**Hand-over note: fogging robot for a cleaning contractor**

The customer disinfects hospital wards, schools and offices at night. They run their machines themselves and pay for every repair. They want a self-driving indoor robot that fills rooms with dry disinfectant fog. We would build 300 a year, as a mid-priced product.

**Fogging**
- 16 litres of liquid on board and 2.2 litres an hour of fog, for 3 hours on one charge.
- Droplets below 10 µm, so that floors stay dry.
- Fog leaves to both sides, at least 1.2 m above the floor.
- Filling from a can, no higher than 1.1 m.

**Moving**
- 0.3 m/s while fogging, 0.8 m/s between rooms.
- It turns on the spot within a 550 mm circle, is no taller than 1.6 m and weighs no more than 65 kg dry.
- Full, it climbs and parks on 5° ramps, crosses 10 mm sills and doesn't tip on 10°.
- Dry and with its wheels held, it stands an 80 N push from the front at outlet height.
- It uses their present docks: 29.4 V, 7 A, contact centres 111 and 139 mm above the floor, beacon at 165 mm.

**Living with it**
- It works in its own fog, with peroxide or chlorine-based liquids, at 5 to 40 °C, and is wiped down daily.
- One person cleans the wet parts weekly with one hand tool.
- With a flat battery it can still be pushed away, and emptied within ten minutes.
- It needs an emergency stop with a deliberate restart. It must see people and obstacles ahead, and stop at stairs.

**Our side**
We are a small service-robot builder. There is money for one steel mould at most, and everything is put together by hand on a bench.

**Design reasoning**

**What the night's work asks for**

1. **Energy.** A 29.4 V dock means seven lithium cells at 4.2 V. A 25.2 V, 30 Ah pack holds 756 Wh, so three hours allow 252 W. I plan for 235 W.
2. **Liquid.** 16 l / 2.2 l/h = 7.3 h, so one fill outlasts two charges.
3. **Push.** On the nozzle hub, 1393 mm up, 80 N gives 111 N·m about the floor; at the outlets, 40 mm higher, 115. This load sizes the chassis.

**Making the fog and getting it out**

4. **Six ultrasonic discs at 1.7 MHz.** Their capillary waves should give droplets of about 3 µm, for 150 W. An 80 mm spinning disc would need over 100,000 rpm for 10 µm. A float valve keeps 33 to 36 mm of liquid over the discs, and a 92 mm fan drives the mist out.
5. **Tank above the fog chamber.** A low tank with a pump would lower the centre of mass. But 16 l across a 400 mm circle is 127 mm deep, which lifts everything else, and the pump is one more repair. Gravity feeds through a normally closed solenoid valve, so loss of power stops the flow.
6. **One 75 x 2.3 mm PVC pipe as mast, 115 mm behind the centre.** A central pipe would need a tube through the tank and lie far from the rear door. Here the tank only has an 88 mm notch. The push bends the pipe at the collar's top: 80 N x 374 mm / 9260 mm³ = 3 MPa. Both arms rise 11°, so condensate runs back.

**Turning on the spot without falling over**

7. **Two driven wheels on the centre line.** An axle 116 mm further back would sweep 2 x (225 + 116) = 682 mm. As built, the arm tips sweep about 490 mm.
8. **Gearless 6.5 inch hub motors, 5 N·m rated and 12 peak.** At 56.5 kg dry plus 16 kg of liquid, a 5° ramp asks 711 N x sin 5° x 0.085 m / 2 = 2.6 N·m each, plus rolling. At full spring stroke a tyre carries 256 N, which bends the 17 mm axle 34 mm from its clamp to about 21 MPa. Two 4 N·m brakes hold 94 N at the floor, enough for 7°.
9. **Sprung wheels.** Each carrier slides ±10 mm on two 12 mm hardened rods. Two springs, pressed from 70 to 52 mm, give 139 N. With some 40 N of wheel unit, each tyre bears 180 N and the casters keep the rest. The tyre stands 52 mm outside the rods, so each rod has two stacked ball bushes: 180 x 52 / 30 / 2 = 156 N on each bush.
10. **Six casters, with a small one at the tail.** A 60 mm caster placed as at the nose touches the floor 181 mm behind the axle, 177 mm behind the centre of mass: 554 N x 0.177 m = 98 N·m, too little. A 40 mm stem caster fits nearer the rim and touches at 215 mm: 554 x 0.211 = 117 N·m. It swings out through an arch in the skirt.
11. **A 12 mm steel base plate.** Its 11 kg lie where they steady the robot, and it takes the caster threads directly.

**A frame with a gap to see through**

12. Posts carry a 3 mm steel deck. Four slim black posts hold the upper body above a 49 mm slot for the lidar, and slotted aluminium uprights carry tank shelf and top plate. Posts, cable trunk and the tray's hose shade narrow sectors of the scan. A depth camera looks ahead, four cliff sensors look down, and sonars and a safety edge guard the rear.

**Keeping disinfectant in its place**

13. Wet parts are mainly PP, HDPE, PVC, 316 steel, EPDM, FKM and silicone. Plates near them are 304 stainless or aluminium, which the model still shows bare and which must be anodised.
14. A 12 mm PP hood and a 3 mm steel frame squeeze the chamber's gasket against 2 mm spacers. Overflow runs to a tray and out below.
15. Each cover laps over the one below, so drips stay outside.

**Making, at 300 a year**

- Skirts, shells, band, lid, bezel, tray and chamber: vacuum formed on cheap tools, then routed and drilled. They need draft and open shapes, so skirts and shells are halves.
- Side panels: injection moulded. One panel fits both sides, so the single steel mould serves both.
- Tank: rotationally moulded, with rounded corners and welded bosses.
- Plates and brackets: laser-cut, with tabs bent from the plate.
- Posts, collar, funnel and hub: turned. Wheel carriers: milled. Uprights, mast and arms: sawn.
- Bought: hub motors, casters, battery, drive, computer, converters, lidar, camera, screen, discs, fan, valves and switches.

**Wires and hoses**

- Motor leads leave the hollow axles in loops that take up the travel. One trunk crosses the lidar slot through 30 mm grommets.
- The fog board stands on the tank shelf, above the hose joints.
- Hoses are 10 x 14 mm. Tank and chamber each end in a self-sealing drain coupling.
- The stop button opens the drive's enable input and drops the relay feeding drives and fog. Restart needs a reset on the screen.

**Assembly**

1. Base plate, casters, posts and wheel units.
2. Battery, electronics, camera and charging contacts.
3. Deck, which compresses the springs; then lower liner.
4. Sprayer plate with uprights, upper liner and tray; then shelf with the chamber hung below.
5. Tank with its solenoid valve and hoses, fog board, top plate and collar.
6. Skirts, shells, band, lid and side panels.
7. Funnel, mast with its head, and rear door.

**Service**

- Four thumb screws free the door. One hex-key screw frees the mast, which rises 50 mm; the funnel then leaves a 120 mm hand hole over the discs.
- With both skirts and the camera bracket off and the bridge unscrewed, battery and bridge slide out forward. A hub motor drops out below once rear skirt, brake lever and clamp are off.
- Two levers at the rear release the brakes by hand.

**Check against the brief**

- Height 1449 mm of 1600 and circle 490 mm of 550: met.
- Dry mass: met as drawn. The planning figure is 50 kg; the pieces add up to about 56.5 kg, to be weighed, and ballast against the push takes up the rest to 65. That leaves no margin, so the ballast must be trimmed on the scales.
- 16 litres: met; the tank holds 281 / 15.7 = 17.9 l to the brim. Filler at 0.94 m, below 1.1, and fog at 1.4 m, above 1.2: met.
- Fog rate and droplet size: to be tested.
- Three hours: 756 / 235 = 3.2 h with a new battery; to be tested. Worn below 705 / 756 = 93 % it falls short, so a larger pack or a replacement interval has to be settled.
- Speed: 1.5 turns/s x 0.534 m = 0.8 m/s at the motors' top speed, with nothing to spare; to be tested on a low battery. If it drops, the motors need a faster winding.
- 5° ramp, climbing and parking: met even at 65 kg dry, as 795 N x sin 5° = 69 N, against 94 N from the brakes and 2 x 5 / 0.085 = 118 N from the motors. On 10° the full robot's centre of mass, about 370 mm up, moves 65 mm, inside the casters, which stand at least 102 mm out; it doesn't tip, though across the slope it leans on its springs, and the brakes don't hold it there: with the ballast below, 94 N / 795 N is only 6.8°, so the computer must turn it back before 6°.
- 10 mm sill: missed from rest on poor grip. The nose caster needs about 237 N, while the tyres give 360 x 0.6 = 216 N. Sills are taken forward at working speed, not in reverse. The ballast below adds some 55 N to these 237, so stiffer springs must load each tyre with 230 N: that takes 65 N off the nose caster's need again, and gives 460 x 0.6 = 276 N against 227. The small tail caster and hard braking then have to be tested.
- 80 N push: missed narrowly. 117 N·m would hold it at 56.5 kg, but as it leans back on its springs about 110 are left, against 111 at the hub and 115 at the outlets. From other sides, and just after reversing, less tips it. Wider support would need a larger skirt, so the mast must become 200 mm shorter: 80 x 1.233 = 99 N·m, with the fog still above 1.2 m. Just after reversing the tail caster touches 30 mm further in, so low ballast near the axle must bring the robot to 65 kg: 638 N x 0.181 m = 115 N·m, about 107 after the lean, against 99; to be tested. From the side even 638 N x 0.117 m = 75 N·m won't hold 80 N.
- Dock heights, 111 and 139 mm for the contacts and 165 mm for the beacon: met. 29.4 V and 7 A suit the seven cells and the 10 A charge fuse, but the charge diode's drop keeps the pack from filling, which the three hours must allow for. The contact faces lie 236 - 228 = 8 mm behind the safety edge's, so the docks' reach must be measured, or the contacts brought further out. Obstacle and stop functions: provided, to be tested.
- Stairs: missed at both speeds, as stopping from 0.8 m/s at 1.6 m/s² takes 0.8² / 3.2 = 0.2 m and the cliff sensors look down only 30 mm ahead of the nose caster. Even 0.3 m/s uses up 28 of these, and the last 2 mm leave 7 ms to react. A further sensor must watch the floor across the robot's whole width, 0.2 m ahead of that caster, plus the reaction distance.
- Cleaning with one tool: met for chamber, funnel and mast; the tank can only be rinsed through its filler. Is that enough for the customer, or is a hand hole worth its price? Moving without power: met. Emptying the tank takes about five minutes by estimate; to be tested together with the chamber.
- Own fog, disinfectants, daily wiping and 5 to 40 °C: materials and laps are chosen for them; to be tested, as is whether lidar and camera still see people through the fog. If they don't, sonars must look ahead too.
- Cost: not costed; parts and labour must be priced for 300 a year before release.

**Next, none of it in the model yet**

1. Stair sensor, mast, ballast, springs and slope limit: these hold up the release.
2. Springs and ballast: try them on a sill, in hard braking and against the push just after reversing.
3. Tank: ask the customer.

design.py (build123d, millimetres) builds the pieces and their assembly, and ends with product, the parts list, where each made piece names the folder of its shop programs. Part 1 of 4:

FILE: design.py
"""Dry-fog disinfection robot: a round differential-drive chassis under an ultrasonic fogger with a two-way nozzle mast."""
import functools
import math

from build123d import *


# The front faces -y and the drive axle lies along x. Angles round the body count from the front toward +x.

# Covers. Each laps over the one below it, so that spray, spills and wash water stay outside.
WALL = 3
SEAM, SEAM_SEAL_ANGLE, SEAM_SEAL_T, SEAM_SEAL_PRESS, SEAM_SEAL_Z = 0.6, 4.5, 1.5, 0.3, 335  # between front and rear halves
BOND = 0.15  # adhesive between covers
RUN_OUT = 30  # formed skins run on past their trim lines
SKIRT_R, SKIRT_Z0, SKIRT_Z1, SKIRT_TUCK, SKIRT_SHOULDER, LINER_R = 225, 32, 218.5, 16, 9, 218
RECESS_W, RECESS_H, RECESS_Y, CAMERA_Z = 92, 46, -213, 140
SLIT_W, SLIT_H, SLIT_ROUND = 76, 14, 5
BODY_Z0, BODY_Z1, BODY_R0, BODY_R1, TAPER_Z = 271, 815, 217.5, 209, 300
BELT_R, BELT_SIDE_Z, BELT_FRONT_Z = 223, 320, 288
BELT_ANGLE, BELT_SLANT, BELT_RAMP = 30, 24, 60
POD_W, POD_Z, POD_SAG, POD_CORNER, POD_EDGE, POD_BLEND, POD_LIP = 207, 676, 14, 18, 5, 8, 6
POD_FRONT, POD_BACK, POD_DRAFT = -230, -150, 2
SPEAKER_Z, SPEAKER_RAYS, SPEAKER_RINGS, SPEAKER_HOLE = 374, 16, (9, 16, 23, 30, 37, 44), 2
SHOULDER_Z, CREASE_Z, STEP_Z, BAND_Z1 = 824, 839, 865, 888
CREASE_R, BAND_R, TONGUE_R, BAND_WALL = 191, 189, 182, 2
BAND_LAP, BAND_PLAY, BAND_DRAFT = 6, 0.8, 3  # the band's lip hangs over the shells' rim
BROW_Z, BROW_FLARE, BROW_EDGE = 834, 15, 4
BEZEL_Z1, BEZEL_EDGE = 825, 4.5
BEZEL_BACK, BEZEL_WALL = -165, 2
SCREEN_Y, SCREEN_Z, SCREEN_TILT = -211, 759, 11
VIEW_W, VIEW_H, VIEW_ROUND = 166, 104, 4.5
LID_R, LID_Z0, LID_SHOULDER_R, LID_SHOULDER_Z, LID_CROWN_Z, LID_ROUND = 189.5, 865.5, 186, 943, 971, 24
FILLER_Y, DISH_Z, DISH_FLOOR_R, DISH_SLOPE = -58, 936, 56, 55
PANEL_R, PANEL_BEND_Z, PANEL_TOP_R, PANEL_SHIFT, PANEL_ROUND, PANEL_DRAFT = 223, 810, 204, 8, 8, 4
PANEL_Z0, PANEL_Z1, PANEL_PLAY = 462, 864, 0.6
PANEL_ROWS = [(58, 470), (104, 494), (133, 540), (140, 610), (132, 690), (112, 765), (90, 820), (73, 852), (42, 863)]  # half width, height
PEGS = [(y, z) for y in (-30, 30) for z in (580, 700)]
PEG_D, PEG_TIP, GROMMET_HOLE = 6, 200, 10
VENT_W, VENT_H, VENT_ROUND, VENT_PITCH, VENT_Z, VENT_ROWS, VENT_X = 56, 6, 2.5, 12, 378, 6, 34
DOORWAY_W, DOORWAY_H, DOOR_Z, DOOR_ANGLE, DOOR_LAP, DOOR_ROUND = 210, 98, 491, 36, 18, 12  # the service door in the rear shell
DOOR_GAP, DOOR_FOAM, DOOR_SEAL_W, DOOR_SCREW_ANGLE, DOOR_SCREW_PITCH, INSERT_D = 2, 3, 6, 32, 64, 7
GAUGE_ANGLE, GAUGE_Z, GAUGE_W, GAUGE_H, GAUGE_LAP = -23, 691, 14, 238, 5  # the level window in the rear shell
LITRE_H, TICK_LITRES, TICK_W, TICK_DEPTH = 15.7, range(2, 17, 2), 0.2, 0.3  # the top tick is the full mark
EDGE_ANGLE, EDGE_Z0, EDGE_Z1, EDGE_T, EDGE_WAY = 50, 41, 79, 11, (30, 68, 4)  # the safety edge on the rear skirt, and its lead's angle, height and hole
TAIL_ARCH_W, TAIL_ARCH_H, TAIL_ARCH_ROUND = 70, 12, 5  # the tail caster swings through the rear skirt's foot, under the safety edge
STOP_Z, STOP_HOLE, SWITCH_Z, SWITCH_HOLE = 750, 22.5, 680, 19.5  # 22 mm and 19 mm panel devices
SONAR_ANGLES, SONAR_Z, SONAR_D = (145, 215), 170, 20
LUG_ANGLES, LUG_REACH, LUG_H, LUG_T, LUG_PLAY, SKIRT_SCREW_Z = (-56, -20, 20, 56), 16, 32, 6, 0.2, 198
SKIRT_BOSS_D, SKIRT_BOSS_T = 14, 8
FINGER_ANGLES, FINGER_Z, FINGER_D = (-71, 71), 468, 25  # in the rear shell, where a finger hooks behind the rim of each side panel
LID_SEAL_GAP, LID_SEAL_T = 3, 3.8  # round the mast collar

# Mast
MAST_Y, PIPE_D, PIPE_WALL = 115, 75, 2.3  # 75 mm PVC-U pipe
SOCKET_D, THROAT_D, GROOVE_D, GROOVE_W, GROOVE_IN = 75.4, 68, 80.1, 4, 8  # O-ring 74 x 3, squeezed by 15 %
COLLAR_D, COLLAR_NECK_D, COLLAR_STEP_Z, COLLAR_Z1 = 122, 85, 982, 1019
COLLAR_BOLT_R, COLLAR_GRIP, COLLAR_COUNTERBORE = 52, 40, 8
LOCK_Z, LOCK_SEAT, LOCK_COUNTERBORE, LOCK_HOLE, LOCK_SINK = 964, 51, 14, 7, 9  # an M6 screw in the collar's back enters the mast, and holds it down and square
HUB_D, HUB_Z0, HUB_Z1 = 98, 1351, 1432
HUB_SOCKET, HUB_SEAT, HUB_ROOF = 30, 75.1, 5
ARM_Z, ARM_RISE, ARM_D, ARM_REACH = 1393, 11, 32, 210  # 32 mm PVC-U pipe
SLEEVE_D, SLEEVE_END = 42, 96
ARM_BORE, SLEEVE_START, SLEEVE_SOCKET, SLEEVE_SEAT = 28, 41, 30, 42.1
CAP_D, CAP_H = 54, 21
PIPE_LEAD, PIPE_LEAD_ANGLE, MAST_PLAY = 4.5, 15, 2

# Chassis
PLATE_R, DECK_R = 219, 211
BASE_Z, BASE_T, DECK_Z, DECK_T, LINER_T = 76, 12, 216, 3, 3
BASE_TOP, DECK_TOP = BASE_Z + BASE_T, DECK_Z + DECK_T
TRACK, WHEEL_R, WHEEL_W, AXLE_D, AXLE_FLATS = 340, 85, 45, 17, 14
CARRIER_X, CARRIER_W, CARRIER_L, CARRIER_Z, SADDLE_W, SADDLE_H = 118, 36, 140, 90, 80, 32
CLAMP_L, CLAMP_H, CLAMP_GAP, CLAMP_PITCH = 48, 26, 1, (20, 32)
ROD_D, ROD_Y, BUSH_D, BUSH_L, TRAVEL, BUMPER_T = 12, 55, 21, 30, 10, 3  # two LM12UU ball bushes on each rod
ROD_L, ROD_WAY, BUSH_PLAY, BUSH_LEAD, BUSH_FLOOR, BUSH_PROUD, BLOCK_CORNER = DECK_Z - BASE_TOP, 13, 0.03, 0.4, 3, 3, 4
CARRIER_STEP = BASE_TOP + BUMPER_T + TRAVEL - CARRIER_Z
BUSH_Z = CARRIER_Z + CARRIER_STEP + BUSH_FLOOR
CARRIER_H = BUSH_Z + 2 * BUSH_L - BUSH_PROUD - CARRIER_Z
SPRING_D, SPRING_WIRE, SPRING_COILS, SPRING_FREE, SEAT_T = 27, 2.5, 7, 70, 3  # each tyre bears with 180 N; the casters keep a third of the dry weight
SPRING_L = DECK_Z - SEAT_T - CARRIER_Z - CARRIER_H
SEAT_L = DECK_Z - BUSH_Z - 2 * BUSH_L - TRAVEL - BUMPER_T
# Four casters stand as wide as they can swivel between tyres and skirt. Two more, at nose and tail, bear the braking.
CASTER_X, CASTER_Y, NOSE_Y, CASTER_PITCH, CASTER_R, CASTER_RACE, CASTER_TRAIL = 117, 116, 166.5, 40, 30, 36, 15
# The tail caster is a small one on a threaded stem, so that it stands at the rim and carries the robot when the mast is pushed back.
TAIL_Y, TAIL_R, TAIL_RACE, TAIL_STEM, TAIL_STEM_L, TAIL_FLATS, TAIL_SPACER_D = 200, 20, 32, 10, 30, 24, 25
CASTER_HEAD, TAIL_SPACER_L = BASE_Z - 2 * CASTER_R, 2 * (CASTER_R - TAIL_R)
TAIL_Z = BASE_Z - TAIL_SPACER_L
RELEASE_REST, RELEASE_SWING, RELEASE_W, RELEASE_TAIL, RELEASE_BENDS, RELEASE_L, RELEASE_CRANK = 17, 12, 16, 21, (46, 128), 172, 34
RELEASE_SLOT_W, RELEASE_SLOT_H, RELEASE_SLOT_Z, CAM_D, CAM_T, CAM_FACE, CAM_PITCH = 8, 80, 145, 40, 5, 40, 28
CLIFF_ANGLE, CLIFF_R, CLIFF_PITCH, CLIFF_EAR, CLIFF_H = 21, 194, 37, 1.5, 13
POST_D, POST_X, POST_Y, FRONT_POST = 16, 150, 105, (100, -172)  # battery and bridge slide out between the front posts
BATTERY_W, BATTERY_L, BATTERY_H, PAD_GAP = 140, 224, 78, 6
SHEET_T, BRIDGE_FEET, BRIDGE_LIP = 2, (26, 46), 22  # the rear foot reaches out from under the power board
BRIDGE_TOP, BRIDGE_Y = BASE_TOP + BATTERY_H + PAD_GAP + SHEET_T, BATTERY_L / 2 + PAD_GAP + SHEET_T
DRIVE_Y, COMPUTER_Y, UNIT_PITCH, LEG_Z, CONVERTER_PITCH = 58, -56, (100, 70), 131, 88
POWER_BOARD, POWER_PITCH, FOG_BOARD, FOG_PITCH, BOARD_T, STANDOFF_L = (164, 74), (120, 64), (110, 60), (100, 50), 1.6, 10
POWER_PLUGS = {"battery": (-52, 12), "drive": (30, 24), "fog": (54, 0), "charge": (-54, -16), "logic": (0, -28), "switch": (18, -28), "stop": (34, -29), "enable": (48, -29), "computer": (75, -21)}
FOG_PLUGS = {"power": (46, 12), "converter": (-46, 12), "bus": (30, -22), "chamber float": (-5, -22), "fan": (-20, -22), "tank float": (-35, -22), "valve": (47, -12)}
BRACKET_W, BRACKET_H, BRACKET_FOOT, BRACKET_PITCH, BRACKET_BOLT, SPEAKER_ROW = 64, 74, 26, 45, 16, 64
CAMERA_Y, CAMERA_DEPTH = -181, 25
CONTACT_W, CONTACT_H, CONTACT_T, CONTACT_PITCH, CONTACT_Z, BEACON_Z = 56, 15, 12, 36, (111, 139), 165
CONTACT_THREAD, CONTACT_DRILLED, CONTACT_WAY, BEACON_HOLE = 8, 9.5, 6.2, 12
HOLDER_W, HOLDER_H, HOLDER_T, HOLDER_Y, HOLDER_PITCH = 76, 92, 12, 204, 50
LIDAR_Y, LIDAR_D, LIDAR_PITCH, LIDAR_BASE = -115, 76, 44, 20
TRUNK, TRUNK_D, TRAY_DRAIN, WIRE_WAY, GLOW_Z = (-156, 60), 30, (-38, 182), (78, 160), 54
BRIDGE_W, WHEEL_PLAY, WELL_X, HOSE_WAY, WIRE_HOLE = 132, 6, 76, 20, 12

# Sprayer
FLOOR_Z, PLATE_T = 275, 3
FLOOR_TOP = FLOOR_Z + PLATE_T
SLOT_POST_D, CORNER, REAR_POST = 12, 120, (142, 135)
SHELF_Z, SHELF_R, ROOF_Z, ROOF_R, SHELF_T, PROFILE = 540, 206, 847, 180, 4, 20
SHELF_TOP, ROOF_TOP = SHELF_Z + SHELF_T, ROOF_Z + SHELF_T
SHELL_TABS, SHELL_SCREW_Z, BAND_TABS, BAND_SCREW_Z, TAB_W = (-102, -78, 78, 102), 522, (-115, -65, 65, 115), 877, 20
SPACER_D, SPACER_L, SHELF_WAY, FRONT_WAY, MAST_HOLE = 12, 82, (-168, 68), (95, -150), 80
COLLAR_Z0 = ROOF_TOP + SPACER_L
TUB_W, TUB_L, TUB_Y, TUB_CORNER, TUB_DEPTH, TUB_DRAFT, TUB_FLANGE = 200, 256, 46, 50, 105, 4, 22
GASKET_T, GASKET_SET, LIMITER_D, FLANGE_T = 3, 2, 7, 3.3  # the flange is drawn less than the walls
HOOD_T, BACKING_T = 12, 3  # a thick hood above and a steel frame below keep the gasket squeezed by 28 % or more between the screws
HOOD_TOP = SHELF_Z - SPACER_L
HOOD_Z = HOOD_TOP - HOOD_T
TUB_Z = HOOD_Z - GASKET_SET
TUB_FLOOR = TUB_Z - TUB_DEPTH
PORT_D, PORT_LEAD, PORT_PLAY, PORT_GROOVE_D = 120, 1.5, 0.4, 114.9  # the hand hole over the discs; O-ring 114 x 3, squeezed by 15 %
OUTLET_D, OUTLET_H, OUTLET_STOP, OUTLET_RIM_D, OUTLET_RIM_T, OUTLET_WALL, FUNNEL_H = 88, 62, 32, 132, 4, 6, 26
FAN, FAN_SIZE, FAN_T, FAN_PITCH, FAN_HOLE, BAFFLE_GAP = (-32, -14), 92, 25, 82.5, 86, 20  # 92 mm fan
VALVE, CHAMBER_SWITCH, GLAND, CHAMBER_DRAIN = (62, 16), (62, -38), (76, 58), (0, 22)
TANK_OUTLET, TANK_SWITCH, TANK_DRAIN, TANK_TAB_Y = (VALVE[0], -70), (-VALVE[0], -94), (-86, 82), 165
BOSS_D, BOSS_H, BOSS_HOLE, BOSS_THREAD, BOSS_WAY = 36, 12, 26, 20, 44  # M20 x 1.5
FITTING_D, FITTING_HOLE, SWITCH_THREAD, SWITCH_SHANK, GLAND_THREAD, BARB_D, BARB_L, FLOAT_LIFT = 16, 16.5, 10, 20, 12, 10, 20, 4
ATOMIZER_Y, ATOMIZER_PITCH = 95, 110
# The float valve keeps 33 to 36 mm of liquid over the discs; its float lifts with 0.2 N against 0.03 N on the seat.
# The chamber switch stops the fog at 22 and shuts the solenoid valve at 52. The overflow spills at 60, below the fan, and takes 0.8 litres a minute; the seat passes 0.5 at most.
VALVE_SEAT, VALVE_SHANK, FEED_ELBOW_Z, FEED_ELBOW_RISE, SOLENOID_DROP = 2.5, HOOD_T + 19, HOOD_TOP + 9, 17, 21
CHAMBER_STEM, CHAMBER_FLOATS, TANK_STEM, OVERFLOW, OVERFLOW_H = 77, (25, 55), 50, (30, -45), 87
DRAIN_Y, DRAIN_Z, DRAIN_TAB_W, COUPLING_D, COUPLING_L, FINGER_ROOM, HOSE_D = 214, 306, 30, 20, 18, 13, 14  # the latch of the chamber's coupling stands outside the shell
ELBOW_DROP = TUB_FLOOR - BOSS_H - DRAIN_Z
TRAY_W, TRAY_L, TRAY_Y, TRAY_H, TRAY_CORNER, TRAY_T = 262, 329, 40, 18, 80, 2  # wider all round than the chamber's flange
TANK_R, TANK_FRONT, TANK_NOTCH, TANK_WALL, TANK_ROUND, TANK_DRAFT, PAD_T = 156, -134, 88, 4, 14, 1, 3
LOBE_W, LOBE_Y = 48, 158  # the translucent tank reaches out to the level window
HOLD_GAP, NECK_D, NECK_GAP, NECK_FOAM = 11, 64, 14, 10  # two layers of foam in each gap stay squeezed on a tank that is 1 % short or tall
TANK_Z0, TANK_Z1 = SHELF_TOP + PAD_T, ROOF_Z - HOLD_GAP
BOSS_Z = TANK_Z0 - BOSS_H
TANK_DRAIN_Z = BOSS_Z - ELBOW_DROP
NECK_Z = DISH_Z - WALL - NECK_GAP
FILLER_D, FILLER_BORE, FILLER_THROAT, FILLER_L, FILLER_SEAT, FILLER_FLANGE, FILLER_T = 48, 44, 40, 40, 36, 96, 3
AIR_HOLE, AIR_HOLE_Z, LID_PITCH = 4, -29, 84
STRAINER_D, STRAINER_L, STRAINER_WALL, SIEVE_HOLE = FILLER_THROAT - 0.5, 40, 2, 2
MOUTH_D, SWITCH_HOLE_D = FILLER_D + 2, SWITCH_THREAD + 0.5
SCREEN_GASKET, SCREEN_FOAM, SCREEN_T, SCREEN_RIM, VESA = 2, 3, 29, 7, 75
FOG_BOARD_Y, BOOSTER_AT, SPEAKER_Y, SPEAKER_DEPTH = -168, (168, 0), -168, 34  # the fog board stands on the shelf, above every wet joint and out of the fan's air
CLEAR = {3: 3.4, 4: 4.5, 5: 5.5, 6: 6.6}
CLINCH_HOLE, CLINCH_ROOM, STANDOFF_HOLE = 5.4, 9, 4.2

UP, DOWN = (Align.CENTER, Align.CENTER, Align.MIN), (Align.CENTER, Align.CENTER, Align.MAX)
FLIP = Rot(180, 0, 0)
SIDES = (1, -1)


def sin(angle):
    return math.sin(math.radians(angle))


def cos(angle):
    return math.cos(math.radians(angle))


def tan(angle):
    return math.tan(math.radians(angle))


def grid(width, length, centre=(0, 0)):
    """The four corners of a bolt pattern."""
    return [(centre[0] + i * width / 2, centre[1] + j * length / 2) for i in SIDES for j in SIDES]


def pair(pitch, y=0):
    return [(i * pitch / 2, y) for i in SIDES]


def ring(radius, angles, centre=(0, 0)):
    return [(centre[0] + radius * sin(a), centre[1] - radius * cos(a)) for a in angles]


def radial(angle, radius, z):
    """A place on the body's side, with its z pointing outward and its y up."""
    return Rot(0, 0, angle) * Pos(0, -radius, z) * Rot(90, 0, 0)


def body_r(z):
    """The outside of the body, which narrows toward its top."""
    return BODY_R0 - (BODY_R0 - BODY_R1) * (z - TAPER_Z) / (BODY_Z1 - TAPER_Z)


def rosette(pitch, rings):
    """A middle hole, and rings of 6, 12, 18 ... round it."""
    return [(0, 0)] + [p for k in range(1, rings + 1) for p in ring(k * pitch, [60 * i / k for i in range(6 * k)])]


POSTS = grid(2 * POST_X, 2 * POST_Y) + pair(2 * FRONT_POST[0], FRONT_POST[1])
UPRIGHTS = grid(2 * POST_X, 2 * POST_Y)
CORNERS = grid(2 * CORNER, 2 * CORNER)
SLOT_POSTS = pair(2 * CORNER, -CORNER) + pair(2 * REAR_POST[0], REAR_POST[1])
RODS = grid(2 * CARRIER_X, 2 * ROD_Y)
CASTERS = grid(2 * CASTER_X, 2 * CASTER_Y) + [(0, -NOSE_Y)]
CASTER_BOLTS = [p for at in CASTERS for p in grid(CASTER_PITCH, CASTER_PITCH, at)]
LUGS = [a + half for half in (0, 180) for a in LUG_ANGLES]
BRIDGE_TOES = (-BRIDGE_Y - BRIDGE_FEET[0], BRIDGE_Y + BRIDGE_FEET[1])
BRIDGE_BOLTS = pair(104, BRIDGE_TOES[0] + 9) + pair(104, BRIDGE_TOES[1] - 9)
UNIT_BOLTS = grid(*UNIT_PITCH, (0, DRIVE_Y)) + grid(*UNIT_PITCH, (0, COMPUTER_Y))
POWER_BOLTS, FOG_BOLTS = grid(*POWER_PITCH), grid(*FOG_PITCH)
FOG_STANDOFFS = grid(*FOG_PITCH, (0, FOG_BOARD_Y))
BOOSTER_BOLTS = [(BOOSTER_AT[0], BOOSTER_AT[1] + i * CONVERTER_PITCH / 2) for i in SIDES]
CAMERA_BOLTS = pair(BRACKET_PITCH, CAMERA_Y + BRACKET_BOLT)
SPEAKER_BOLTS = pair(BRACKET_PITCH, SPEAKER_Y + BRACKET_BOLT)
HOLDER_BOLTS = pair(HOLDER_PITCH, HOLDER_Y + HOLDER_T / 2)
CONTACT_BOLTS = [p for z in CONTACT_Z for p in pair(CONTACT_PITCH, z)]
LIDAR_BOLTS = grid(LIDAR_PITCH, LIDAR_PITCH, (0, LIDAR_Y))
LINER_BOLTS = ring(200, (40, 140, 220, 320))  # their tips lie beside the drip tray
TRAY_BOLTS = pair(150, -50)
PLATE_NUTS = TRAY_BOLTS + BOOSTER_BOLTS + SPEAKER_BOLTS
BOLT_LINE = TUB_FLANGE - 7
HANGERS = grid(TUB_W + 2 * BOLT_LINE, 110, (0, TUB_Y))
CORNER_IN = TUB_CORNER - (TUB_CORNER + BOLT_LINE) * cos(45)
HOOD_BOLTS = grid(TUB_W - 2 * CORNER_IN, TUB_L - 2 * CORNER_IN, (0, TUB_Y)) + [(0, TUB_Y + i * (TUB_L / 2 + BOLT_LINE)) for i in SIDES]
FAN_BOLTS = grid(FAN_PITCH, FAN_PITCH, FAN)
ATOMIZER_BOLTS = pair(ATOMIZER_PITCH, ATOMIZER_Y)
COLLAR_BOLTS = ring(COLLAR_BOLT_R, (0, 120, 240))
COLLAR_POSTS = [(x, y + MAST_Y) for x, y in COLLAR_BOLTS]
LID_POSTS = pair(LID_PITCH, FILLER_Y)
TANK_PADS = pair(180, 10)
TANK_PORTS = [TANK_OUTLET, TANK_SWITCH, TANK_DRAIN]
WIRE_WAYS = grid(2 * WIRE_WAY[0], 2 * WIRE_WAY[1])
CLIFFS = [Rot(0, 0, a) * Pos(0, -CLIFF_R, BASE_Z) * Rot(0, 180, 0) for a in (180 - CLIFF_ANGLE, CLIFF_ANGLE, 180 + CLIFF_ANGLE, -CLIFF_ANGLE)]
CLIFF_BOLTS = [tuple((place * Pos(*p)).position)[:2] for place in CLIFFS for p in pair(CLIFF_PITCH)]
SIEVE = rosette(5, 3)
SPEAKER_HOLES = [p for k, r in enumerate(SPEAKER_RINGS) for p in ring(r, [360 * j / SPEAKER_RAYS for j in range(0, SPEAKER_RAYS, 1 if k else 2)], (0, SPEAKER_Z))]
SCREEN = Pos(0, SCREEN_Y, SCREEN_Z) * Rot(90 - SCREEN_TILT, 0, 0)
SCREEN_BACK = BEZEL_WALL + SCREEN_GASKET + SCREEN_T
LEAN = Rot(-math.degrees(math.atan2(BODY_R0 - BODY_R1, BODY_Z1 - TAPER_Z)), 0, 0)
DOOR_R, DOOR_H = body_r(DOOR_Z) + DOOR_GAP, DOORWAY_H + 2 * DOOR_LAP
DOOR = Pos(0, -DOOR_R, DOOR_Z) * LEAN * Pos(0, DOOR_R, 0)
DOOR_BOLTS = [radial(i * DOOR_SCREW_ANGLE, DOOR_R, j * DOOR_SCREW_PITCH / 2) for i in SIDES for j in SIDES]


# Sketches and features that several pieces share

def outline(*corners):
    """A closed sketch through corners (u, v), or (u, v, radius) where they are rounded."""
    with BuildSketch() as sketch:
        Polygon(*[c[:2] for c in corners], align=None)
        for u, v, *radius in corners:
            if radius:
                fillet(sketch.vertices().sort_by_distance((u, v, 0))[0], radius[0])
    return sketch.sketch


def turned(*corners):
    """Revolves a half section (radius, z) about z."""
    revolve(Plane.XZ * outline(*corners), Axis.Z)


def inset_half(section, inset):
    """The half of a skin's section beside the axis, moved in by a wall, upright for a revolve."""
    with BuildSketch(Plane.XZ) as half:
        add(section)
        if inset:
            offset(amount=-inset)
        split(bisect_by=Plane.YZ)
    return half.sketch


def bent(thickness, *middle):
    """The section of a strip along its middle line, bent with an inside radius of one thickness."""
    with BuildSketch() as strip:
        with BuildLine():
            FilletPolyline(*middle, radius=1.5 * thickness)
        trace(line_width=thickness)
    return strip.sketch


def holes(points, d, on=Plane.XY, depth=None):
    """Holes along the plane's normal: through all, or to a depth below the plane."""
    with Locations(*[on.location * Pos(*p) for p in points]):
        Cylinder(d / 2, depth or 2000, align=DOWN if depth else Align.CENTER, mode=Mode.SUBTRACT)


def tapped(points, d, depth, on):
    """Blind threads, with their tap drill running on below."""
    core = {3: 2.5, 4: 3.3, 5: 4.2, 6: 5}[d]
    holes(points, d, on, depth)
    holes(points, core, on, depth + d)


def rounded_box(width, length, radius, z0, z1, centre=(0, 0), mode=Mode.ADD, taper=0):
    with BuildSketch(Plane.XY.offset(z0)) as plan:
        with Locations(centre):
            RectangleRounded(width, length, radius)
    extrude(plan.sketch, z1 - z0, taper=taper, mode=mode)


def disc(d, z0, z1, centre=(0, 0), mode=Mode.ADD):
    with Locations((*centre, z0)):
        Cylinder(d / 2, z1 - z0, align=UP, mode=mode)


def hexagon(flats, z0, z1, mode=Mode.ADD):
    with BuildSketch(Plane.XY.offset(z0)) as plan:
        RegularPolygon(flats / 2, 6, major_radius=False)
    extrude(plan.sketch, z1 - z0, mode=mode)


def window(width, height, radius, places):
    """Openings routed through a cover from its front, at (x, z)."""
    with BuildSketch(Plane.XZ) as openings:
        with Locations(*places):
            RectangleRounded(width, height, radius)
    extrude(openings.sketch, 3 * SKIRT_R, mode=Mode.SUBTRACT)


def radial_holes(angles, z, d):
    with Locations(*[radial(a, 150, z) for a in angles]):
        Cylinder(d / 2, 100, align=UP, mode=Mode.SUBTRACT)


def trim_half(z0, z1, width=3 * SKIRT_R):
    """Keeps the half of a formed skin that lies in front of the seam, between two heights."""
    with Locations((0, -SEAM / 2, z0)):
        Box(width, 2 * SKIRT_R, z1 - z0, align=(Align.CENTER, Align.MAX, Align.MIN), mode=Mode.INTERSECT)


def tab(angle, face, thickness, reach, hole_z, width=TAB_W, hole=CLINCH_HOLE, x=0):
    """A tab bent up or down from the rim of a round plate, between two reliefs, with a hole for a clinch nut or a fitting."""
    root, side, shift = face - 3 * thickness, Plane.YZ.rotated((0, 0, angle + 180)), Pos(x, 0, 0)
    with Locations(shift * Rot(0, 0, angle) * Pos(0, -root, 0)):
        Box(width + 4 * thickness, 60, 4 * thickness, align=(Align.CENTER, Align.MAX, Align.CENTER), mode=Mode.SUBTRACT)
    middle = face - thickness / 2
    extrude(shift * (side * bent(thickness, (root - 1, thickness / 2), (middle, thickness / 2), (middle, reach))), width / 2, both=True)
    holes([(0, 0)], hole, Plane(shift * radial(angle, face, hole_z)), thickness)


def tab_face(radius, width=TAB_W):
    """Where a flat tab meets the inside of a round cover with both its edges."""
    return math.sqrt(radius ** 2 - width ** 2 / 4) - 0.05


def tongue_r(z):
    """The outside of the band's tongue, which lies inside the lid."""
    return TONGUE_R - (z - BAND_SCREW_Z) * tan(BAND_DRAFT)


def lip_r(z):
    """The outside of the band's lip, which lies outside the shells."""
    return body_r(SHELL_Z1) + BAND_PLAY + BAND_WALL + (SHELL_Z1 - z) * tan(BAND_DRAFT)


SHELL_Z1 = BODY_Z1 + BAND_LAP
SKIRT_TAB_R = tab_face(SKIRT_R - WALL, SKIRT_BOSS_D) - SKIRT_BOSS_T
SHELL_TAB_R, BAND_TAB_R = tab_face(body_r(SHELF_Z) - WALL), tab_face(tongue_r(BAND_SCREW_Z + 8) - BAND_WALL)


# Covers. Each skin is a solid at inset 0; the same solid at inset WALL is the room inside it, and the forming tool.
# Rear halves are drawn facing the front, and turned round in the assembly.

@functools.cache
def skirt_skin(inset, recess):
    """Tucked in at its foot. Its shoulder runs in under the liner, and sheds outward what drips from the shells."""
    low, high = SKIRT_Z0 - RUN_OUT, SKIRT_Z1 + RUN_OUT
    section = outline((-20, low), (SKIRT_R - (RUN_OUT + SKIRT_TUCK) * tan(25), low), (SKIRT_R, SKIRT_Z0 + SKIRT_TUCK, 30), (SKIRT_R, SKIRT_Z1 - SKIRT_SHOULDER, 8),
                      (SKIRT_R - SKIRT_SHOULDER - RUN_OUT, high), (-20, high))
    with BuildPart() as skin:
        revolve(inset_half(section, inset), Axis.Z)
        if recess:
            with BuildSketch(Plane.XZ.offset(-RECESS_Y - inset)):
                with Locations((0, CAMERA_Z)):
                    RectangleRounded(RECESS_W + 1.7 * inset, RECESS_H + 1.7 * inset, 5 + inset)
            extrude(amount=25, taper=-10, mode=Mode.SUBTRACT)
            rim = [e for e in skin.edges(Select.LAST) if math.hypot((e @ 0.5).X, (e @ 0.5).Y) > SKIRT_R - inset - 0.1 and abs((e @ 0.5).Z - CAMERA_Z) < RECESS_H and (e @ 0.5).Y < RECESS_Y / 2]
            fillet(rim, 4.5 - inset)
            fillet(skin.faces().filter_by(Plane.XZ)[0].edges(), 1 + inset)
    return skin.part


def make_front_skirt():
    with BuildPart() as skirt:
        add(skirt_skin(0, True))
        add(skirt_skin(WALL, True), mode=Mode.SUBTRACT)
        trim_half(SKIRT_Z0, SKIRT_Z1)
        window(SLIT_W, SLIT_H, SLIT_ROUND, [(0, CAMERA_Z)])
        radial_holes([a for a in SHELL_TABS if abs(a) < 90], SKIRT_SCREW_Z, CLEAR[4])
    return skirt.part


CONTACT_WINDOWS = (CONTACT_W + 4, CONTACT_H + 4, 4, [(0, z) for z in CONTACT_Z])
RELEASE_SLOTS = (RELEASE_SLOT_W, RELEASE_SLOT_H, 3.5, pair(TRACK + 2 * (CAM_FACE - RELEASE_CRANK) + SHEET_T, RELEASE_SLOT_Z))
TAIL_ARCH = (TAIL_ARCH_W, 2 * TAIL_ARCH_H, TAIL_ARCH_ROUND, [(0, SKIRT_Z0)])


def make_rear_skirt():
    with BuildPart() as skirt:
        add(skirt_skin(0, False))
        add(skirt_skin(WALL, False), mode=Mode.SUBTRACT)
        trim_half(SKIRT_Z0, SKIRT_Z1)
        window(*CONTACT_WINDOWS)
        window(*RELEASE_SLOTS)
        window(*TAIL_ARCH)
        radial_holes(EDGE_WAY[:1], *EDGE_WAY[1:])
        radial_holes([a for a in SHELL_TABS if abs(a) < 90], SKIRT_SCREW_Z, CLEAR[4])
        radial_holes([0], BEACON_Z, BEACON_HOLE)
        radial_holes([a - 180 for a in SONAR_ANGLES], SONAR_Z, SONAR_D)
    return skirt.part


def barrel(inset, z0, z1):
    """The tapering body between two heights."""
    turned((0, z0), (body_r(z0) - inset, z0), (body_r(z1) - inset, z1), (0, z1))


def pod_plan(inset, top):
    """The screen's pod from the front: upright sides and a bowed chin."""
    chin = (POD_W ** 2 / 4 + POD_SAG ** 2) / (2 * POD_SAG)
    with BuildSketch() as plan:
        with Locations((0, POD_Z + chin)):
            Circle(chin - inset)
        with Locations((0, top)):
            Rectangle(POD_W - 2 * inset, chin, align=(Align.CENTER, Align.MAX), mode=Mode.INTERSECT)
        fillet(plan.vertices(), POD_CORNER - inset)
    return plan.sketch


def pod(inset, top, edge):
    """Stands out of the body with draft, and ends in a face that leans back."""
    depth, face = POD_BACK - POD_FRONT, Plane(SCREEN).offset(WALL + BOND - inset)
    flare = depth * tan(POD_DRAFT)
    with BuildPart() as block:
        extrude(Plane.XZ.offset(-POD_BACK) * pod_plan(inset - flare, top + flare), depth + 10, taper=POD_DRAFT)
        split(bisect_by=face, keep=Keep.BOTTOM)
        fillet(block.faces().filter_by(face)[0].edges(), edge)
    return block.part


@functools.cache
def shell_skin(inset, front_half):
    """The body with the raised belt round its foot. At the front the belt dips between two slanted ramps, and the screen's pod stands out."""
    low, high, r, drop = BODY_Z0 - RUN_OUT, BODY_Z1 + RUN_OUT, BELT_R - inset, inset * tan(22.5)
    side, front = BELT_SIDE_Z - drop, BELT_FRONT_Z - drop
    with BuildPart() as scoop:
        revolve(Plane.YZ * outline((r + 10, front - 10), (r + 10, side + 30), (r - 15, side + 30), (r - 15, front + 15)), Axis.Z)
        for i in SIDES:
            ramp = radial(i * BELT_ANGLE, (BELT_R + BODY_R0) / 2, (BELT_SIDE_Z + BELT_FRONT_Z) / 2) * Rot(0, 0, -i * BELT_SLANT) * Rot(0, -i * BELT_RAMP, 0)
            split(bisect_by=Plane(ramp).offset(-inset))
    with BuildPart() as skin:
        turned((0, low), (r, low), (r, side), (r - 12, side + 12), (0, side + 12))
        if front_half:
            add(scoop.part, mode=Mode.SUBTRACT)
        barrel(inset, low + 5, high + RUN_OUT)
        if front_half:
            add(pod(inset, high + 3 * RUN_OUT, POD_EDGE - inset))
            split(bisect_by=Plane.XY.offset(high + 5), keep=Keep.BOTTOM)
            face = Plane(SCREEN).offset(WALL + BOND - inset)
            root = [e for e in skin.edges() if abs(math.hypot((p := e @ 0.5).X, p.Y) + inset - body_r(p.Z)) < 0.01 and POD_Z - 20 < p.Z < high and p.Y < POD_BACK
                    and face.to_local_coords(p).Z < -1]
            fillet(root, POD_BLEND + inset)
        split(bisect_by=Plane.XY.offset(high), keep=Keep.BOTTOM)
    return skin.part


def shell_fixings():
    radial_holes([a for a in SHELL_TABS if abs(a) < 90], SHELL_SCREW_Z, CLEAR[4])
    holes([(y, z) for y, z in PEGS if y < 0], GROMMET_HOLE, Plane.YZ)


SCREEN_NOTCH = pod_plan(POD_LIP, BODY_Z1 + RUN_OUT)


def make_front_shell():
    with BuildPart() as shell:
        add(shell_skin(0, True))
        add(shell_skin(WALL, True), mode=Mode.SUBTRACT)
        trim_half(BODY_Z0, SHELL_Z1)
        extrude(Plane.XZ * SCREEN_NOTCH, 3 * SKIRT_R, mode=Mode.SUBTRACT)
        shell_fixings()
        holes(SPEAKER_HOLES, SPEAKER_HOLE, Plane.XZ)
    return shell.part


VENTS = [(i * VENT_X, VENT_Z + k * VENT_PITCH - (VENT_ROWS - 1) * VENT_PITCH / 2) for i in SIDES for k in range(VENT_ROWS)]
REAR_HOLES = [(STOP_Z, STOP_HOLE), (SWITCH_Z, SWITCH_HOLE)]
DOORWAY, DRAIN_OPENING = (DOORWAY_W, DOORWAY_H, DOOR_ROUND, [(0, DOOR_Z)]), COUPLING_D + 2 * FINGER_ROOM
GAUGE_SLOT = (GAUGE_W, GAUGE_H, 6.5, [((body_r(GAUGE_Z) - WALL) * sin(GAUGE_ANGLE), GAUGE_Z)])


def make_rear_shell():
    with BuildPart() as shell:
        add(shell_skin(0, False))
        add(shell_skin(WALL, False), mode=Mode.SUBTRACT)
        trim_half(BODY_Z0, SHELL_Z1)
        shell_fixings()
        window(VENT_W, VENT_H, VENT_ROUND, VENTS)
        window(*DOORWAY)
        window(*GAUGE_SLOT)
        holes([(0, DRAIN_Z)], DRAIN_OPENING, Plane.XZ)
        with Locations(*[DOOR * place for place in DOOR_BOLTS]):
            Cylinder(INSERT_D / 2, 20, mode=Mode.SUBTRACT)
        radial_holes(FINGER_ANGLES, FINGER_Z, FINGER_D)
        for z, d in REAR_HOLES:
            radial_holes([0], z, d)
    return shell.part


def make_seam_seal():
    """Stuck inside the front shell, it backs the seam and presses on the rear shell."""
    wall = [(body_r(z) - WALL + SEAM_SEAL_PRESS, z) for z in (SEAM_SEAL_Z, SHELL_Z1)]
    section = Plane.XZ * outline(*wall, *[(r - SEAM_SEAL_T, z) for r, z in wall[::-1]])
    with BuildPart() as strip:
        revolve(section.rotate(Axis.Z, -SEAM_SEAL_ANGLE / 2), Axis.Z, SEAM_SEAL_ANGLE)
    return strip.part


def curved_sheet(radius, thickness, inset):
    """The door's outline, less an inset all round, on a cylinder about z."""
    angle, half = DOOR_ANGLE - math.degrees(inset / DOOR_R), DOOR_H / 2 - inset
    section = Plane.XZ * outline((radius, -half), (radius + thickness, -half), (radius + thickness, half), (radius, half))
    with BuildPart() as sheet:
        revolve(section.rotate(Axis.Z, -90 - angle), Axis.Z, 2 * angle)
        fillet(sheet.edges().sort_by(SortBy.LENGTH)[:4], DOOR_ROUND - inset)
    return sheet.part


def make_service_door():
    with BuildPart() as door:
        add(curved_sheet(DOOR_R, WALL, 0))
        with Locations(*DOOR_BOLTS):
            Cylinder(CLEAR[4] / 2, 20, mode=Mode.SUBTRACT)
    return door.part


def make_door_seal():
    with BuildPart() as strip:
        add(curved_sheet(DOOR_R - DOOR_FOAM, DOOR_FOAM, 0))
        add(curved_sheet(DOOR_R - 2 * DOOR_FOAM, 3 * DOOR_FOAM, DOOR_SEAL_W), mode=Mode.SUBTRACT)
    return strip.part


PANE_W = GAUGE_W + 2 * GAUGE_LAP
TICKS = [(GAUGE_W if litres % 4 == 0 else GAUGE_W / 2, TANK_Z0 + TANK_WALL + litres * LITRE_H - GAUGE_Z) for litres in TICK_LITRES]  # length, height


def make_level_window():
    with BuildPart() as pane:
        rounded_box(PANE_W, GAUGE_H + 2 * GAUGE_LAP, 4, 0, SHEET_T)
        for length, y in TICKS:
            with Locations((0, y, SHEET_T)):
                Box(length, TICK_W, TICK_DEPTH, align=DOWN, mode=Mode.SUBTRACT)
    return pane.part


BROW_FACE = Plane(SCREEN).offset(WALL + BOND + BAND_PLAY + BAND_WALL)


def brow(inset, low):
    """Hoods the top of the screen's pod, and flares into the band at both sides."""
    half, flare = POD_W / 2 + BAND_PLAY + BAND_WALL - inset, (POD_BACK - POD_FRONT) * tan(BROW_FLARE)
    front = half - (BROW_FACE.origin.Y - POD_FRONT) * tan(BROW_FLARE)
    with BuildPart() as block:
        extrude(Plane.XY.offset(low) * outline((-front, POD_FRONT), (front, POD_FRONT), (front + flare, POD_BACK), (-front - flare, POD_BACK)), BROW_Z - inset - low, taper=BAND_DRAFT)
        split(bisect_by=BROW_FACE.offset(-inset), keep=Keep.BOTTOM)
        fillet([e for e in block.edges() if e.center().Z > low + 1 and e.center().Y < POD_BACK - 5], BROW_EDGE - inset)
    return block.part


@functools.cache
def band_skin(inset):
    """A lip outside the shells, the shoulder with the screen's brow, the band, and a tongue inside the lid."""
    low, high = BODY_Z1 - RUN_OUT, BAND_Z1 + RUN_OUT / 2
    section = outline((-20, low), (lip_r(low), low), (lip_r(SHOULDER_Z), SHOULDER_Z, 4), (CREASE_R, CREASE_Z, 2),
                      (BAND_R, STEP_Z - 1, 3.5), (tongue_r(STEP_Z), STEP_Z + 1, 3), (tongue_r(high), high, 8), (-20, high))
    with BuildPart() as skin:
        revolve(inset_half(section, inset), Axis.Z)
        split(bisect_by=BROW_FACE.offset(-BROW_EDGE), keep=Keep.BOTTOM)
        add(brow(inset, low + 5))
    return skin.part


def make_band():
    with BuildPart() as band:
        add(band_skin(0))
        add(band_skin(BAND_WALL), mode=Mode.SUBTRACT)
        disc(3 * SKIRT_R, BODY_Z1, BAND_Z1, mode=Mode.INTERSECT)
        radial_holes(BAND_TABS, BAND_SCREW_Z, CLEAR[4])
    return band.part


def bezel_skin(inset):
    """Lines the pod, and closes it above, under the band's brow."""
    return pod(WALL + BOND + inset, BEZEL_Z1 - inset, BEZEL_EDGE - inset)


def make_screen_bezel():
    with BuildPart() as bezel:
        add(bezel_skin(0))
        add(bezel_skin(BEZEL_WALL), mode=Mode.SUBTRACT)
        split(bisect_by=Plane.XZ.offset(-BEZEL_BACK))
        window(VIEW_W, VIEW_H, VIEW_ROUND, [(0, SCREEN_Z)])
    return bezel.part


@functools.cache
def lid_skin(inset):
    low = LID_Z0 - RUN_OUT
    foot = LID_R + (LID_R - LID_SHOULDER_R) * RUN_OUT / (LID_SHOULDER_Z - LID_Z0)
    with BuildSketch() as section:
        with BuildLine():
            ThreePointArc((LID_SHOULDER_R, LID_SHOULDER_Z), (0, LID_CROWN_Z), (-LID_SHOULDER_R, LID_SHOULDER_Z))
            Polyline((-LID_SHOULDER_R, LID_SHOULDER_Z), (-foot, low), (foot, low), (LID_SHOULDER_R, LID_SHOULDER_Z))
        make_face()
        fillet(section.vertices().group_by(Axis.Y)[-1], LID_ROUND)
    floor, edge = DISH_Z - inset, DISH_FLOOR_R + inset * tan(DISH_SLOPE / 2)
    with BuildPart() as skin:
        revolve(inset_half(section.sketch, inset).rotate(Axis.Z, -90), Axis.Z)
        dish = outline((0, floor), (edge, floor, 14 + inset), (edge + 60 / tan(DISH_SLOPE), floor + 60), (0, floor + 60))
        revolve(Pos(0, FILLER_Y) * Rot(0, 0, -90) * (Plane.XZ * dish), Axis((0, FILLER_Y, 0), (0, 0, 1)), mode=Mode.SUBTRACT)
        rim = [e for e in skin.edges(Select.LAST) if e.geom_type not in (GeomType.CIRCLE, GeomType.LINE)]
        fillet(rim, 8 - inset)
    return skin.part


LID_HOLES = [((0, MAST_Y), COLLAR_D + 2 * LID_SEAL_GAP), ((0, FILLER_Y), FILLER_D + 0.5)]


def make_lid():
    with BuildPart() as lid:
        add(lid_skin(0))
        add(lid_skin(WALL), mode=Mode.SUBTRACT)
        split(bisect_by=Plane.XY.offset(LID_Z0))
        for at, d in LID_HOLES:
            holes([at], d)
        holes(LID_POSTS, CLEAR[4])
    return lid.part


def make_lid_seal():
    """A strip on the edge of the lid's hole. It presses on the collar, so what drips from the nozzles stays outside."""
    hole = COLLAR_D + 2 * LID_SEAL_GAP
    with BuildPart() as strip:
        disc(hole, STEP_Z, COLLAR_Z1, (0, MAST_Y))
        holes([(0, MAST_Y)], hole - 2 * LID_SEAL_T)
        add(lid_skin(0), mode=Mode.INTERSECT)
        add(lid_skin(WALL), mode=Mode.SUBTRACT)
    return strip.part


# What the rim of a side panel follows, as (radius, height): body, shoulder and band, with a little play
PANEL_SEAT = [(r + PANEL_PLAY, z) for r, z in ((body_r(PANEL_Z0 - 50), PANEL_Z0 - 50), (body_r(BODY_Z1 - 16), BODY_Z1 - 16), (lip_r(BODY_Z1), BODY_Z1 - 1), (lip_r(SHOULDER_Z), SHOULDER_Z),
                                               (CREASE_R, CREASE_Z + 1), (LID_R, STEP_Z + 5), (LID_R, PANEL_Z1 + 50))]


def teardrop(x, inset):
    """The panel's outline across the robot at x, wider toward the body by its draft."""
    rows = [(0, PANEL_Z0), *PANEL_ROWS, (0, PANEL_Z1), *[(-y, z) for y, z in PANEL_ROWS[::-1]]]
    line = Edge.make_spline([Vector(x, y, z) for y, z in rows], periodic=True)
    grow = (BAND_R - x) * tan(PANEL_DRAFT) - inset
    spots = [line.position_at(k / 40) + line.tangent_at(k / 40).cross(Vector(1, 0, 0)) * grow for k in range(40)]
    return Face(Wire([Edge.make_spline(spots, periodic=True, parameters=list(range(41)))]))

@functools.cache
def panel_skin(inset):
    """A teardrop cut from a crown that is a little rounder than the body, and leans in toward the lid."""
    low, high, less = PANEL_Z0 - 30, PANEL_Z1 + 20, PANEL_SHIFT + inset
    section = outline((0, low), (PANEL_R - less, low), (PANEL_R - less - 3, PANEL_BEND_Z, 200 - inset), (PANEL_TOP_R - less - 4, high), (0, high))
    with BuildPart() as crown:
        revolve(Plane.YZ.offset(PANEL_SHIFT) * section, Axis((PANEL_SHIFT, 0, 0), (0, 0, 1)))
    with BuildPart() as skin:
        loft([teardrop(130 - inset, inset), teardrop(PANEL_R + 5, inset)], ruled=True)
        add(crown.part, mode=Mode.INTERSECT)
        fillet(max(skin.faces().filter_by(GeomType.BSPLINE), key=lambda f: f.area).edges().filter_by(lambda e: e.bounding_box().min.X > 135), PANEL_ROUND - inset)
    return skin.part


@functools.cache
def panel_room():
    """The room inside the panel, round four cored pegs."""
    r, length = PEG_D / 2, PANEL_R - PEG_TIP
    with BuildPart() as peg:
        turned((1.5, 0), (r - 0.5, 0), (r - 0.1, 0.8), (r + 0.15, length), (0, length), (0, length - 8), (1.3, length - 8))
    with BuildPart() as room:
        add(panel_skin(WALL))
        with Locations(*[Plane.YZ.offset(PEG_TIP).location * Pos(*at) for at in PEGS]):
            add(peg.part, mode=Mode.SUBTRACT)
        fillet([e for e in room.edges(Select.LAST) if e.geom_type == GeomType.BSPLINE], 1)
    return room.part


def make_side_panel():
    with BuildPart() as seat:
        revolve(Plane.YZ * outline((0, PANEL_SEAT[0][1]), *PANEL_SEAT, (0, PANEL_SEAT[-1][1])), Axis.Z)
        holes(PEGS, 2 * PEG_D, Plane.YZ)
    with BuildPart() as panel:
        add(panel_skin(0))
        add(panel_room(), mode=Mode.SUBTRACT)
        add(seat.part, mode=Mode.SUBTRACT)
    return panel.part


# Mast and nozzle head

def o_ring_seat(mouth, way):
    """The corners of a socket's wall from its mouth inward: lead-in, then the O-ring's groove."""
    r, g, z = SOCKET_D / 2, GROOVE_D / 2, mouth + way * GROOVE_IN
    return [(r + 1, mouth), (r, mouth + way), (r, z), (g, z), (g, z + way * GROOVE_W), (r, z + way * GROOVE_W)]


LOCK = radial(180, LOCK_SEAT, LOCK_Z - COLLAR_Z0)


def make_mast_collar():
    """The mast slides through it. The locking screw lies between two O-rings, so its hole in the mast lets no mist out."""
    step, top = COLLAR_STEP_Z - COLLAR_Z0, COLLAR_Z1 - COLLAR_Z0
    with BuildPart() as collar:
        turned((COLLAR_D / 2, 0), (COLLAR_D / 2, step, 5), (COLLAR_NECK_D / 2, step, 1), (COLLAR_NECK_D / 2, top, 1.5), *o_ring_seat(top, -1), *o_ring_seat(0, 1)[::-1])
        holes(COLLAR_BOLTS, CLEAR[4])
        holes(COLLAR_BOLTS, COLLAR_COUNTERBORE, Plane.XY.offset(step), step - COLLAR_GRIP)
        with Locations(LOCK):
            disc(LOCK_COUNTERBORE, 0, COLLAR_D / 2, mode=Mode.SUBTRACT)
        holes([(0, 0)], 6, Plane(LOCK), LOCK_SEAT)  # M6
    return collar.part


MAST_Z0 = HOOD_TOP + OUTLET_STOP + MAST_PLAY
MAST_L, ARM_L = HUB_Z0 + HUB_SOCKET - MAST_Z0, ARM_REACH - SLEEVE_END + SLEEVE_SOCKET


def tube(outside, bore, length):
    with BuildPart() as pipe:
        disc(outside, 0, length)
        holes([(0, 0)], bore)
    return pipe.part


def make_mast():
    """One pipe from the fog chamber to the head. A long chamfer eases it through the O-rings, and the locking hole is countersunk to spare them."""
    r, bore, tip = PIPE_D / 2, PIPE_D / 2 - PIPE_WALL, PIPE_D / 2 - PIPE_LEAD * tan(PIPE_LEAD_ANGLE)
    with BuildPart() as pipe:
        turned((bore, 0), (tip, 0), (r, PIPE_LEAD), (r, MAST_L - PIPE_LEAD), (tip, MAST_L), (bore, MAST_L))
        with Locations(radial(180, r, LOCK_Z - MAST_Z0)):
            CounterSinkHole(LOCK_HOLE / 2, LOCK_SINK / 2, r, 90)
    return pipe.part


def make_nozzle_arm():
    return tube(ARM_D, ARM_BORE, ARM_L)


ARM_AXES = [Pos(0, 0, ARM_Z - HUB_Z0) * Rot(0, i * (90 - ARM_RISE), 0) for i in SIDES]


def make_nozzle_hub():
    top = HUB_Z1 - HUB_Z0
    with BuildPart() as hub:
        turned((HUB_D / 2, 0, 1.5), (HUB_D / 2, top, 3), (0, top), (0, top - HUB_ROOF), (THROAT_D / 2, top - HUB_ROOF), (THROAT_D / 2, HUB_SOCKET),
               (HUB_SEAT / 2, HUB_SOCKET), (HUB_SEAT / 2, 1), (HUB_SEAT / 2 + 1, 0))
        with Locations(*ARM_AXES):
            disc(SLEEVE_SEAT, SLEEVE_START, HUB_D, mode=Mode.SUBTRACT)
            disc(ARM_BORE, ARM_BORE / 2, HUB_D, mode=Mode.SUBTRACT)
    return hub.part


def make_nozzle_sleeve():
    length, r, seat = SLEEVE_END - SLEEVE_START, SLEEVE_D / 2, ARM_D / 2 + 0.05
    with BuildPart() as sleeve:
        turned((ARM_BORE / 2, 0), (r - 0.5, 0), (r, 0.5), (r, length - 1), (r - 1, length), (seat + 0.5, length), (seat, length - 0.5),
               (seat, length - SLEEVE_SOCKET), (ARM_BORE / 2, length - SLEEVE_SOCKET))
    return sleeve.part


CAP_PLUG, CAP_HOLLOW, CAP_ROOF, CAP_VENT = 14, 32, 5, 2
CAP_WAIST, CAP_FOOT, CAP_LIP = 42, 2, 7  # low in the dish: the fingers reach under the lip
CAP_GROOVE = (40.4, 2.8, 5)  # O-ring 40 x 2, squeezed by a tenth


def make_filler_cap():
    r, plug = CAP_D / 2, FILLER_BORE / 2 - 0.15
    root, width, below = CAP_GROOVE
    with BuildPart() as cap:
        turned((0, -CAP_PLUG), (plug - 1, -CAP_PLUG), (plug, 1 - CAP_PLUG), (plug, -below - width), (root / 2, -below - width), (root / 2, -below), (plug, -below),
               (plug, 0), (r, 0), (r, CAP_FOOT), (CAP_WAIST / 2, CAP_FOOT), (CAP_WAIST / 2, CAP_H - CAP_LIP), (r, CAP_H - CAP_LIP), (r, CAP_H, 5), (0, CAP_H))
        holes([(0, 0)], CAP_HOLLOW, Plane.XY.offset(CAP_H - CAP_ROOF), CAP_H + CAP_PLUG)
        holes([(0, 0)], CAP_VENT)
    return cap.part


def make_filler_neck():
    """Screwed down with the lid. It holds the cap and seats the strainer; two holes let the air out as the tank fills."""
    r, bore, throat, flange = FILLER_D / 2, FILLER_BORE / 2, FILLER_THROAT / 2, FILLER_FLANGE / 2
    with BuildPart() as neck:
        turned((throat, -FILLER_L), (r - 1.5, -FILLER_L), (r, 1.5 - FILLER_L), (r, 0), (flange, 0), (flange, FILLER_T), (bore + 1, FILLER_T),
               (bore, FILLER_T - 1), (bore, -FILLER_SEAT), (throat, -FILLER_SEAT))
        holes(pair(LID_PITCH), CLEAR[4])
        holes([(0, AIR_HOLE_Z)], AIR_HOLE, Plane.YZ)
    return neck.part


def make_neck_gasket():
    return tube(NECK_D + 4, FILLER_D + 1, NECK_FOAM)


def make_strainer():
    r, rim, t = STRAINER_D / 2, FILLER_BORE / 2 - 0.3, STRAINER_WALL
    with BuildPart() as strainer:
        turned((0, -STRAINER_L), (r - 1, -STRAINER_L), (r, 1 - STRAINER_L), (r, 0), (rim, 0), (rim, t), (r - t + 1, t),
               (r - t, t - 1), (r - t, t - STRAINER_L), (0, t - STRAINER_L))
        holes(SIEVE, SIEVE_HOLE)
    return strainer.part


# Chassis

def make_base_plate():
    x, y, well = TRACK / 2 - WHEEL_W / 2 - WHEEL_PLAY, WHEEL_R + WHEEL_PLAY, CLAMP_L / 2 + 4
    arch = outline((PLATE_R + 10, -y), (PLATE_R + 10, y), (x, y, 8), (x, well, 4), (WELL_X, well, 6), (WELL_X, -well, 6), (x, -well, 4), (x, -y, 8))
    with BuildPart() as plate:
        with BuildSketch():
            Circle(PLATE_R)
            add([arch, arch.rotate(Axis.Z, 180)], mode=Mode.SUBTRACT)
        extrude(amount=BASE_T)
        holes(POSTS + RODS, CLEAR[6])
        holes(CASTER_BOLTS, 5)  # M5
        holes([(0, TAIL_Y)], TAIL_STEM)  # M10
        holes(CAMERA_BOLTS + BRIDGE_BOLTS, 4)  # M4
        holes(HOLDER_BOLTS, CLEAR[4])
        holes([TRAY_DRAIN], HOSE_WAY)
        holes(CLIFF_BOLTS, 3)  # M3
        holes(WIRE_WAYS, WIRE_HOLE)
    return plate.part


def make_chassis_deck():
    with BuildPart() as deck:
        disc(2 * DECK_R, 0, DECK_T)
        for angle in SHELL_TABS:
            tab(angle, SKIRT_TAB_R, DECK_T, SKIRT_SCREW_Z - DECK_Z - 8, SKIRT_SCREW_Z - DECK_Z)
        holes(POSTS + RODS + SLOT_POSTS, CLEAR[6])
        holes(LIDAR_BOLTS, CLEAR[3])
        holes(LINER_BOLTS, 3)  # M3
        holes([TRAY_DRAIN, (0, LIDAR_Y)], HOSE_WAY)
        holes([TRUNK], TRUNK_D)
    return deck.part


def liner(radius, heads):
    disc(2 * radius, 0, LINER_T)
    holes(heads + SLOT_POSTS, SLOT_POST_D + 1)
    holes(LINER_BOLTS, CLEAR[3])
    holes([TRUNK], TRUNK_D + 9)
    holes([TRAY_DRAIN], 28)


def make_lower_liner():
    with BuildPart() as sheet:
        liner(LINER_R, POSTS + RODS)
        holes([(0, LIDAR_Y)], LIDAR_D + 1)
    return sheet.part


def make_upper_liner():
    with BuildPart() as sheet:
        liner(PLATE_R, UPRIGHTS)
        holes(PLATE_NUTS, CLINCH_ROOM)
    return sheet.part


THREAD_DEPTH = {4: 14, 6: 18}


def post(d, length, thread):
    """A pillar with a chamfer and a thread at each end."""
    with BuildPart() as pillar:
        disc(d, 0, length)
        chamfer(pillar.edges().filter_by(GeomType.CIRCLE), 0.5)
        for end in (Plane.XY.offset(length), Plane(FLIP)):
            tapped([(0, 0)], thread, THREAD_DEPTH[thread], end)
    return pillar.part


def make_chassis_post():
    return post(POST_D, ROD_L, 6)


def make_guide_rod():
    return post(ROD_D, ROD_L, 6)  # linear shaft 12 h6


def make_slot_post():
    return post(SLOT_POST_D, FLOOR_Z - DECK_TOP, 6)


def make_spacer_post():
    return post(SPACER_D, SPACER_L, 4)


CLAMP_Z = CARRIER_Z - CLAMP_GAP - CLAMP_H
AXLE_SLOT, CARRIER_SEAT, CLAMP_SEAT = AXLE_D + 0.2, WHEEL_R + AXLE_FLATS / 2 - CARRIER_Z, WHEEL_R - AXLE_FLATS / 2 - CLAMP_Z


def make_wheel_carrier():
    """Two towers hold the ball bushes. The motor's lead passes over the saddle between them, and the axle lies in the boss below."""
    bores = [(0, i * ROD_Y) for i in SIDES]
    with BuildPart() as carrier:
        rounded_box(CARRIER_W, CARRIER_L, BLOCK_CORNER, CARRIER_STEP, CARRIER_H)
        Box(CARRIER_W, CLAMP_L, CARRIER_STEP, align=UP)
        with Locations((0, 0, SADDLE_H)):
            Box(2 * CARRIER_W, SADDLE_W, CARRIER_H, align=UP, mode=Mode.SUBTRACT)
        holes(bores, BUSH_D, Plane.XY.offset(CARRIER_H), 2 * BUSH_L - BUSH_PROUD)
        chamfer(carrier.edges(Select.LAST).filter_by(GeomType.CIRCLE).group_by(Axis.Z)[-1], BUSH_LEAD)
        holes(bores, ROD_WAY)
        Box(2 * CARRIER_W, AXLE_SLOT, 2 * CARRIER_SEAT, mode=Mode.SUBTRACT)
        tapped(grid(*CLAMP_PITCH), 6, THREAD_DEPTH[6], Plane(FLIP))
    return carrier.part


def make_axle_clamp():
    with BuildPart() as clamp:
        rounded_box(CARRIER_W, CLAMP_L, BLOCK_CORNER, 0, CLAMP_H)
        with Locations((0, 0, CLAMP_SEAT)):
            Box(2 * CARRIER_W, AXLE_SLOT, CLAMP_H, align=UP, mode=Mode.SUBTRACT)
        holes(grid(*CLAMP_PITCH), CLEAR[6])
    return clamp.part


def make_release_lever():
    """Screwed to the brake's cam, it reaches round the tyre and out through the rear skirt. Lifted, it frees the wheel without power."""
    t, (first, second) = SHEET_T, RELEASE_BENDS
    with BuildPart() as lever:
        extrude(Plane.XZ * bent(t, (-RELEASE_TAIL, t / 2), (first, t / 2), (second, t / 2 - RELEASE_CRANK), (RELEASE_L, t / 2 - RELEASE_CRANK)), RELEASE_W / 2, both=True)
        ends = lever.edges().filter_by(Axis.Z).group_by(Axis.X)
        fillet(ends[0] + ends[-1], 6)
        holes(pair(CAM_PITCH), CLEAR[3])
    return lever.part


def make_spring():
    return tube(SPRING_D, SPRING_D - 2 * SPRING_WIRE, SPRING_L)


GUIDE_D, GUIDE_FLANGE_D, GUIDE_BORE = 20, 30, 12.2


def make_spring_guide():
    r, bore = GUIDE_D / 2, GUIDE_BORE / 2
    with BuildPart() as guide:
        turned((bore, 0), (GUIDE_FLANGE_D / 2, 0), (GUIDE_FLANGE_D / 2, SEAT_T), (r, SEAT_T), (r, SEAT_L - 1), (r - 1, SEAT_L), (bore, SEAT_L))
    return guide.part
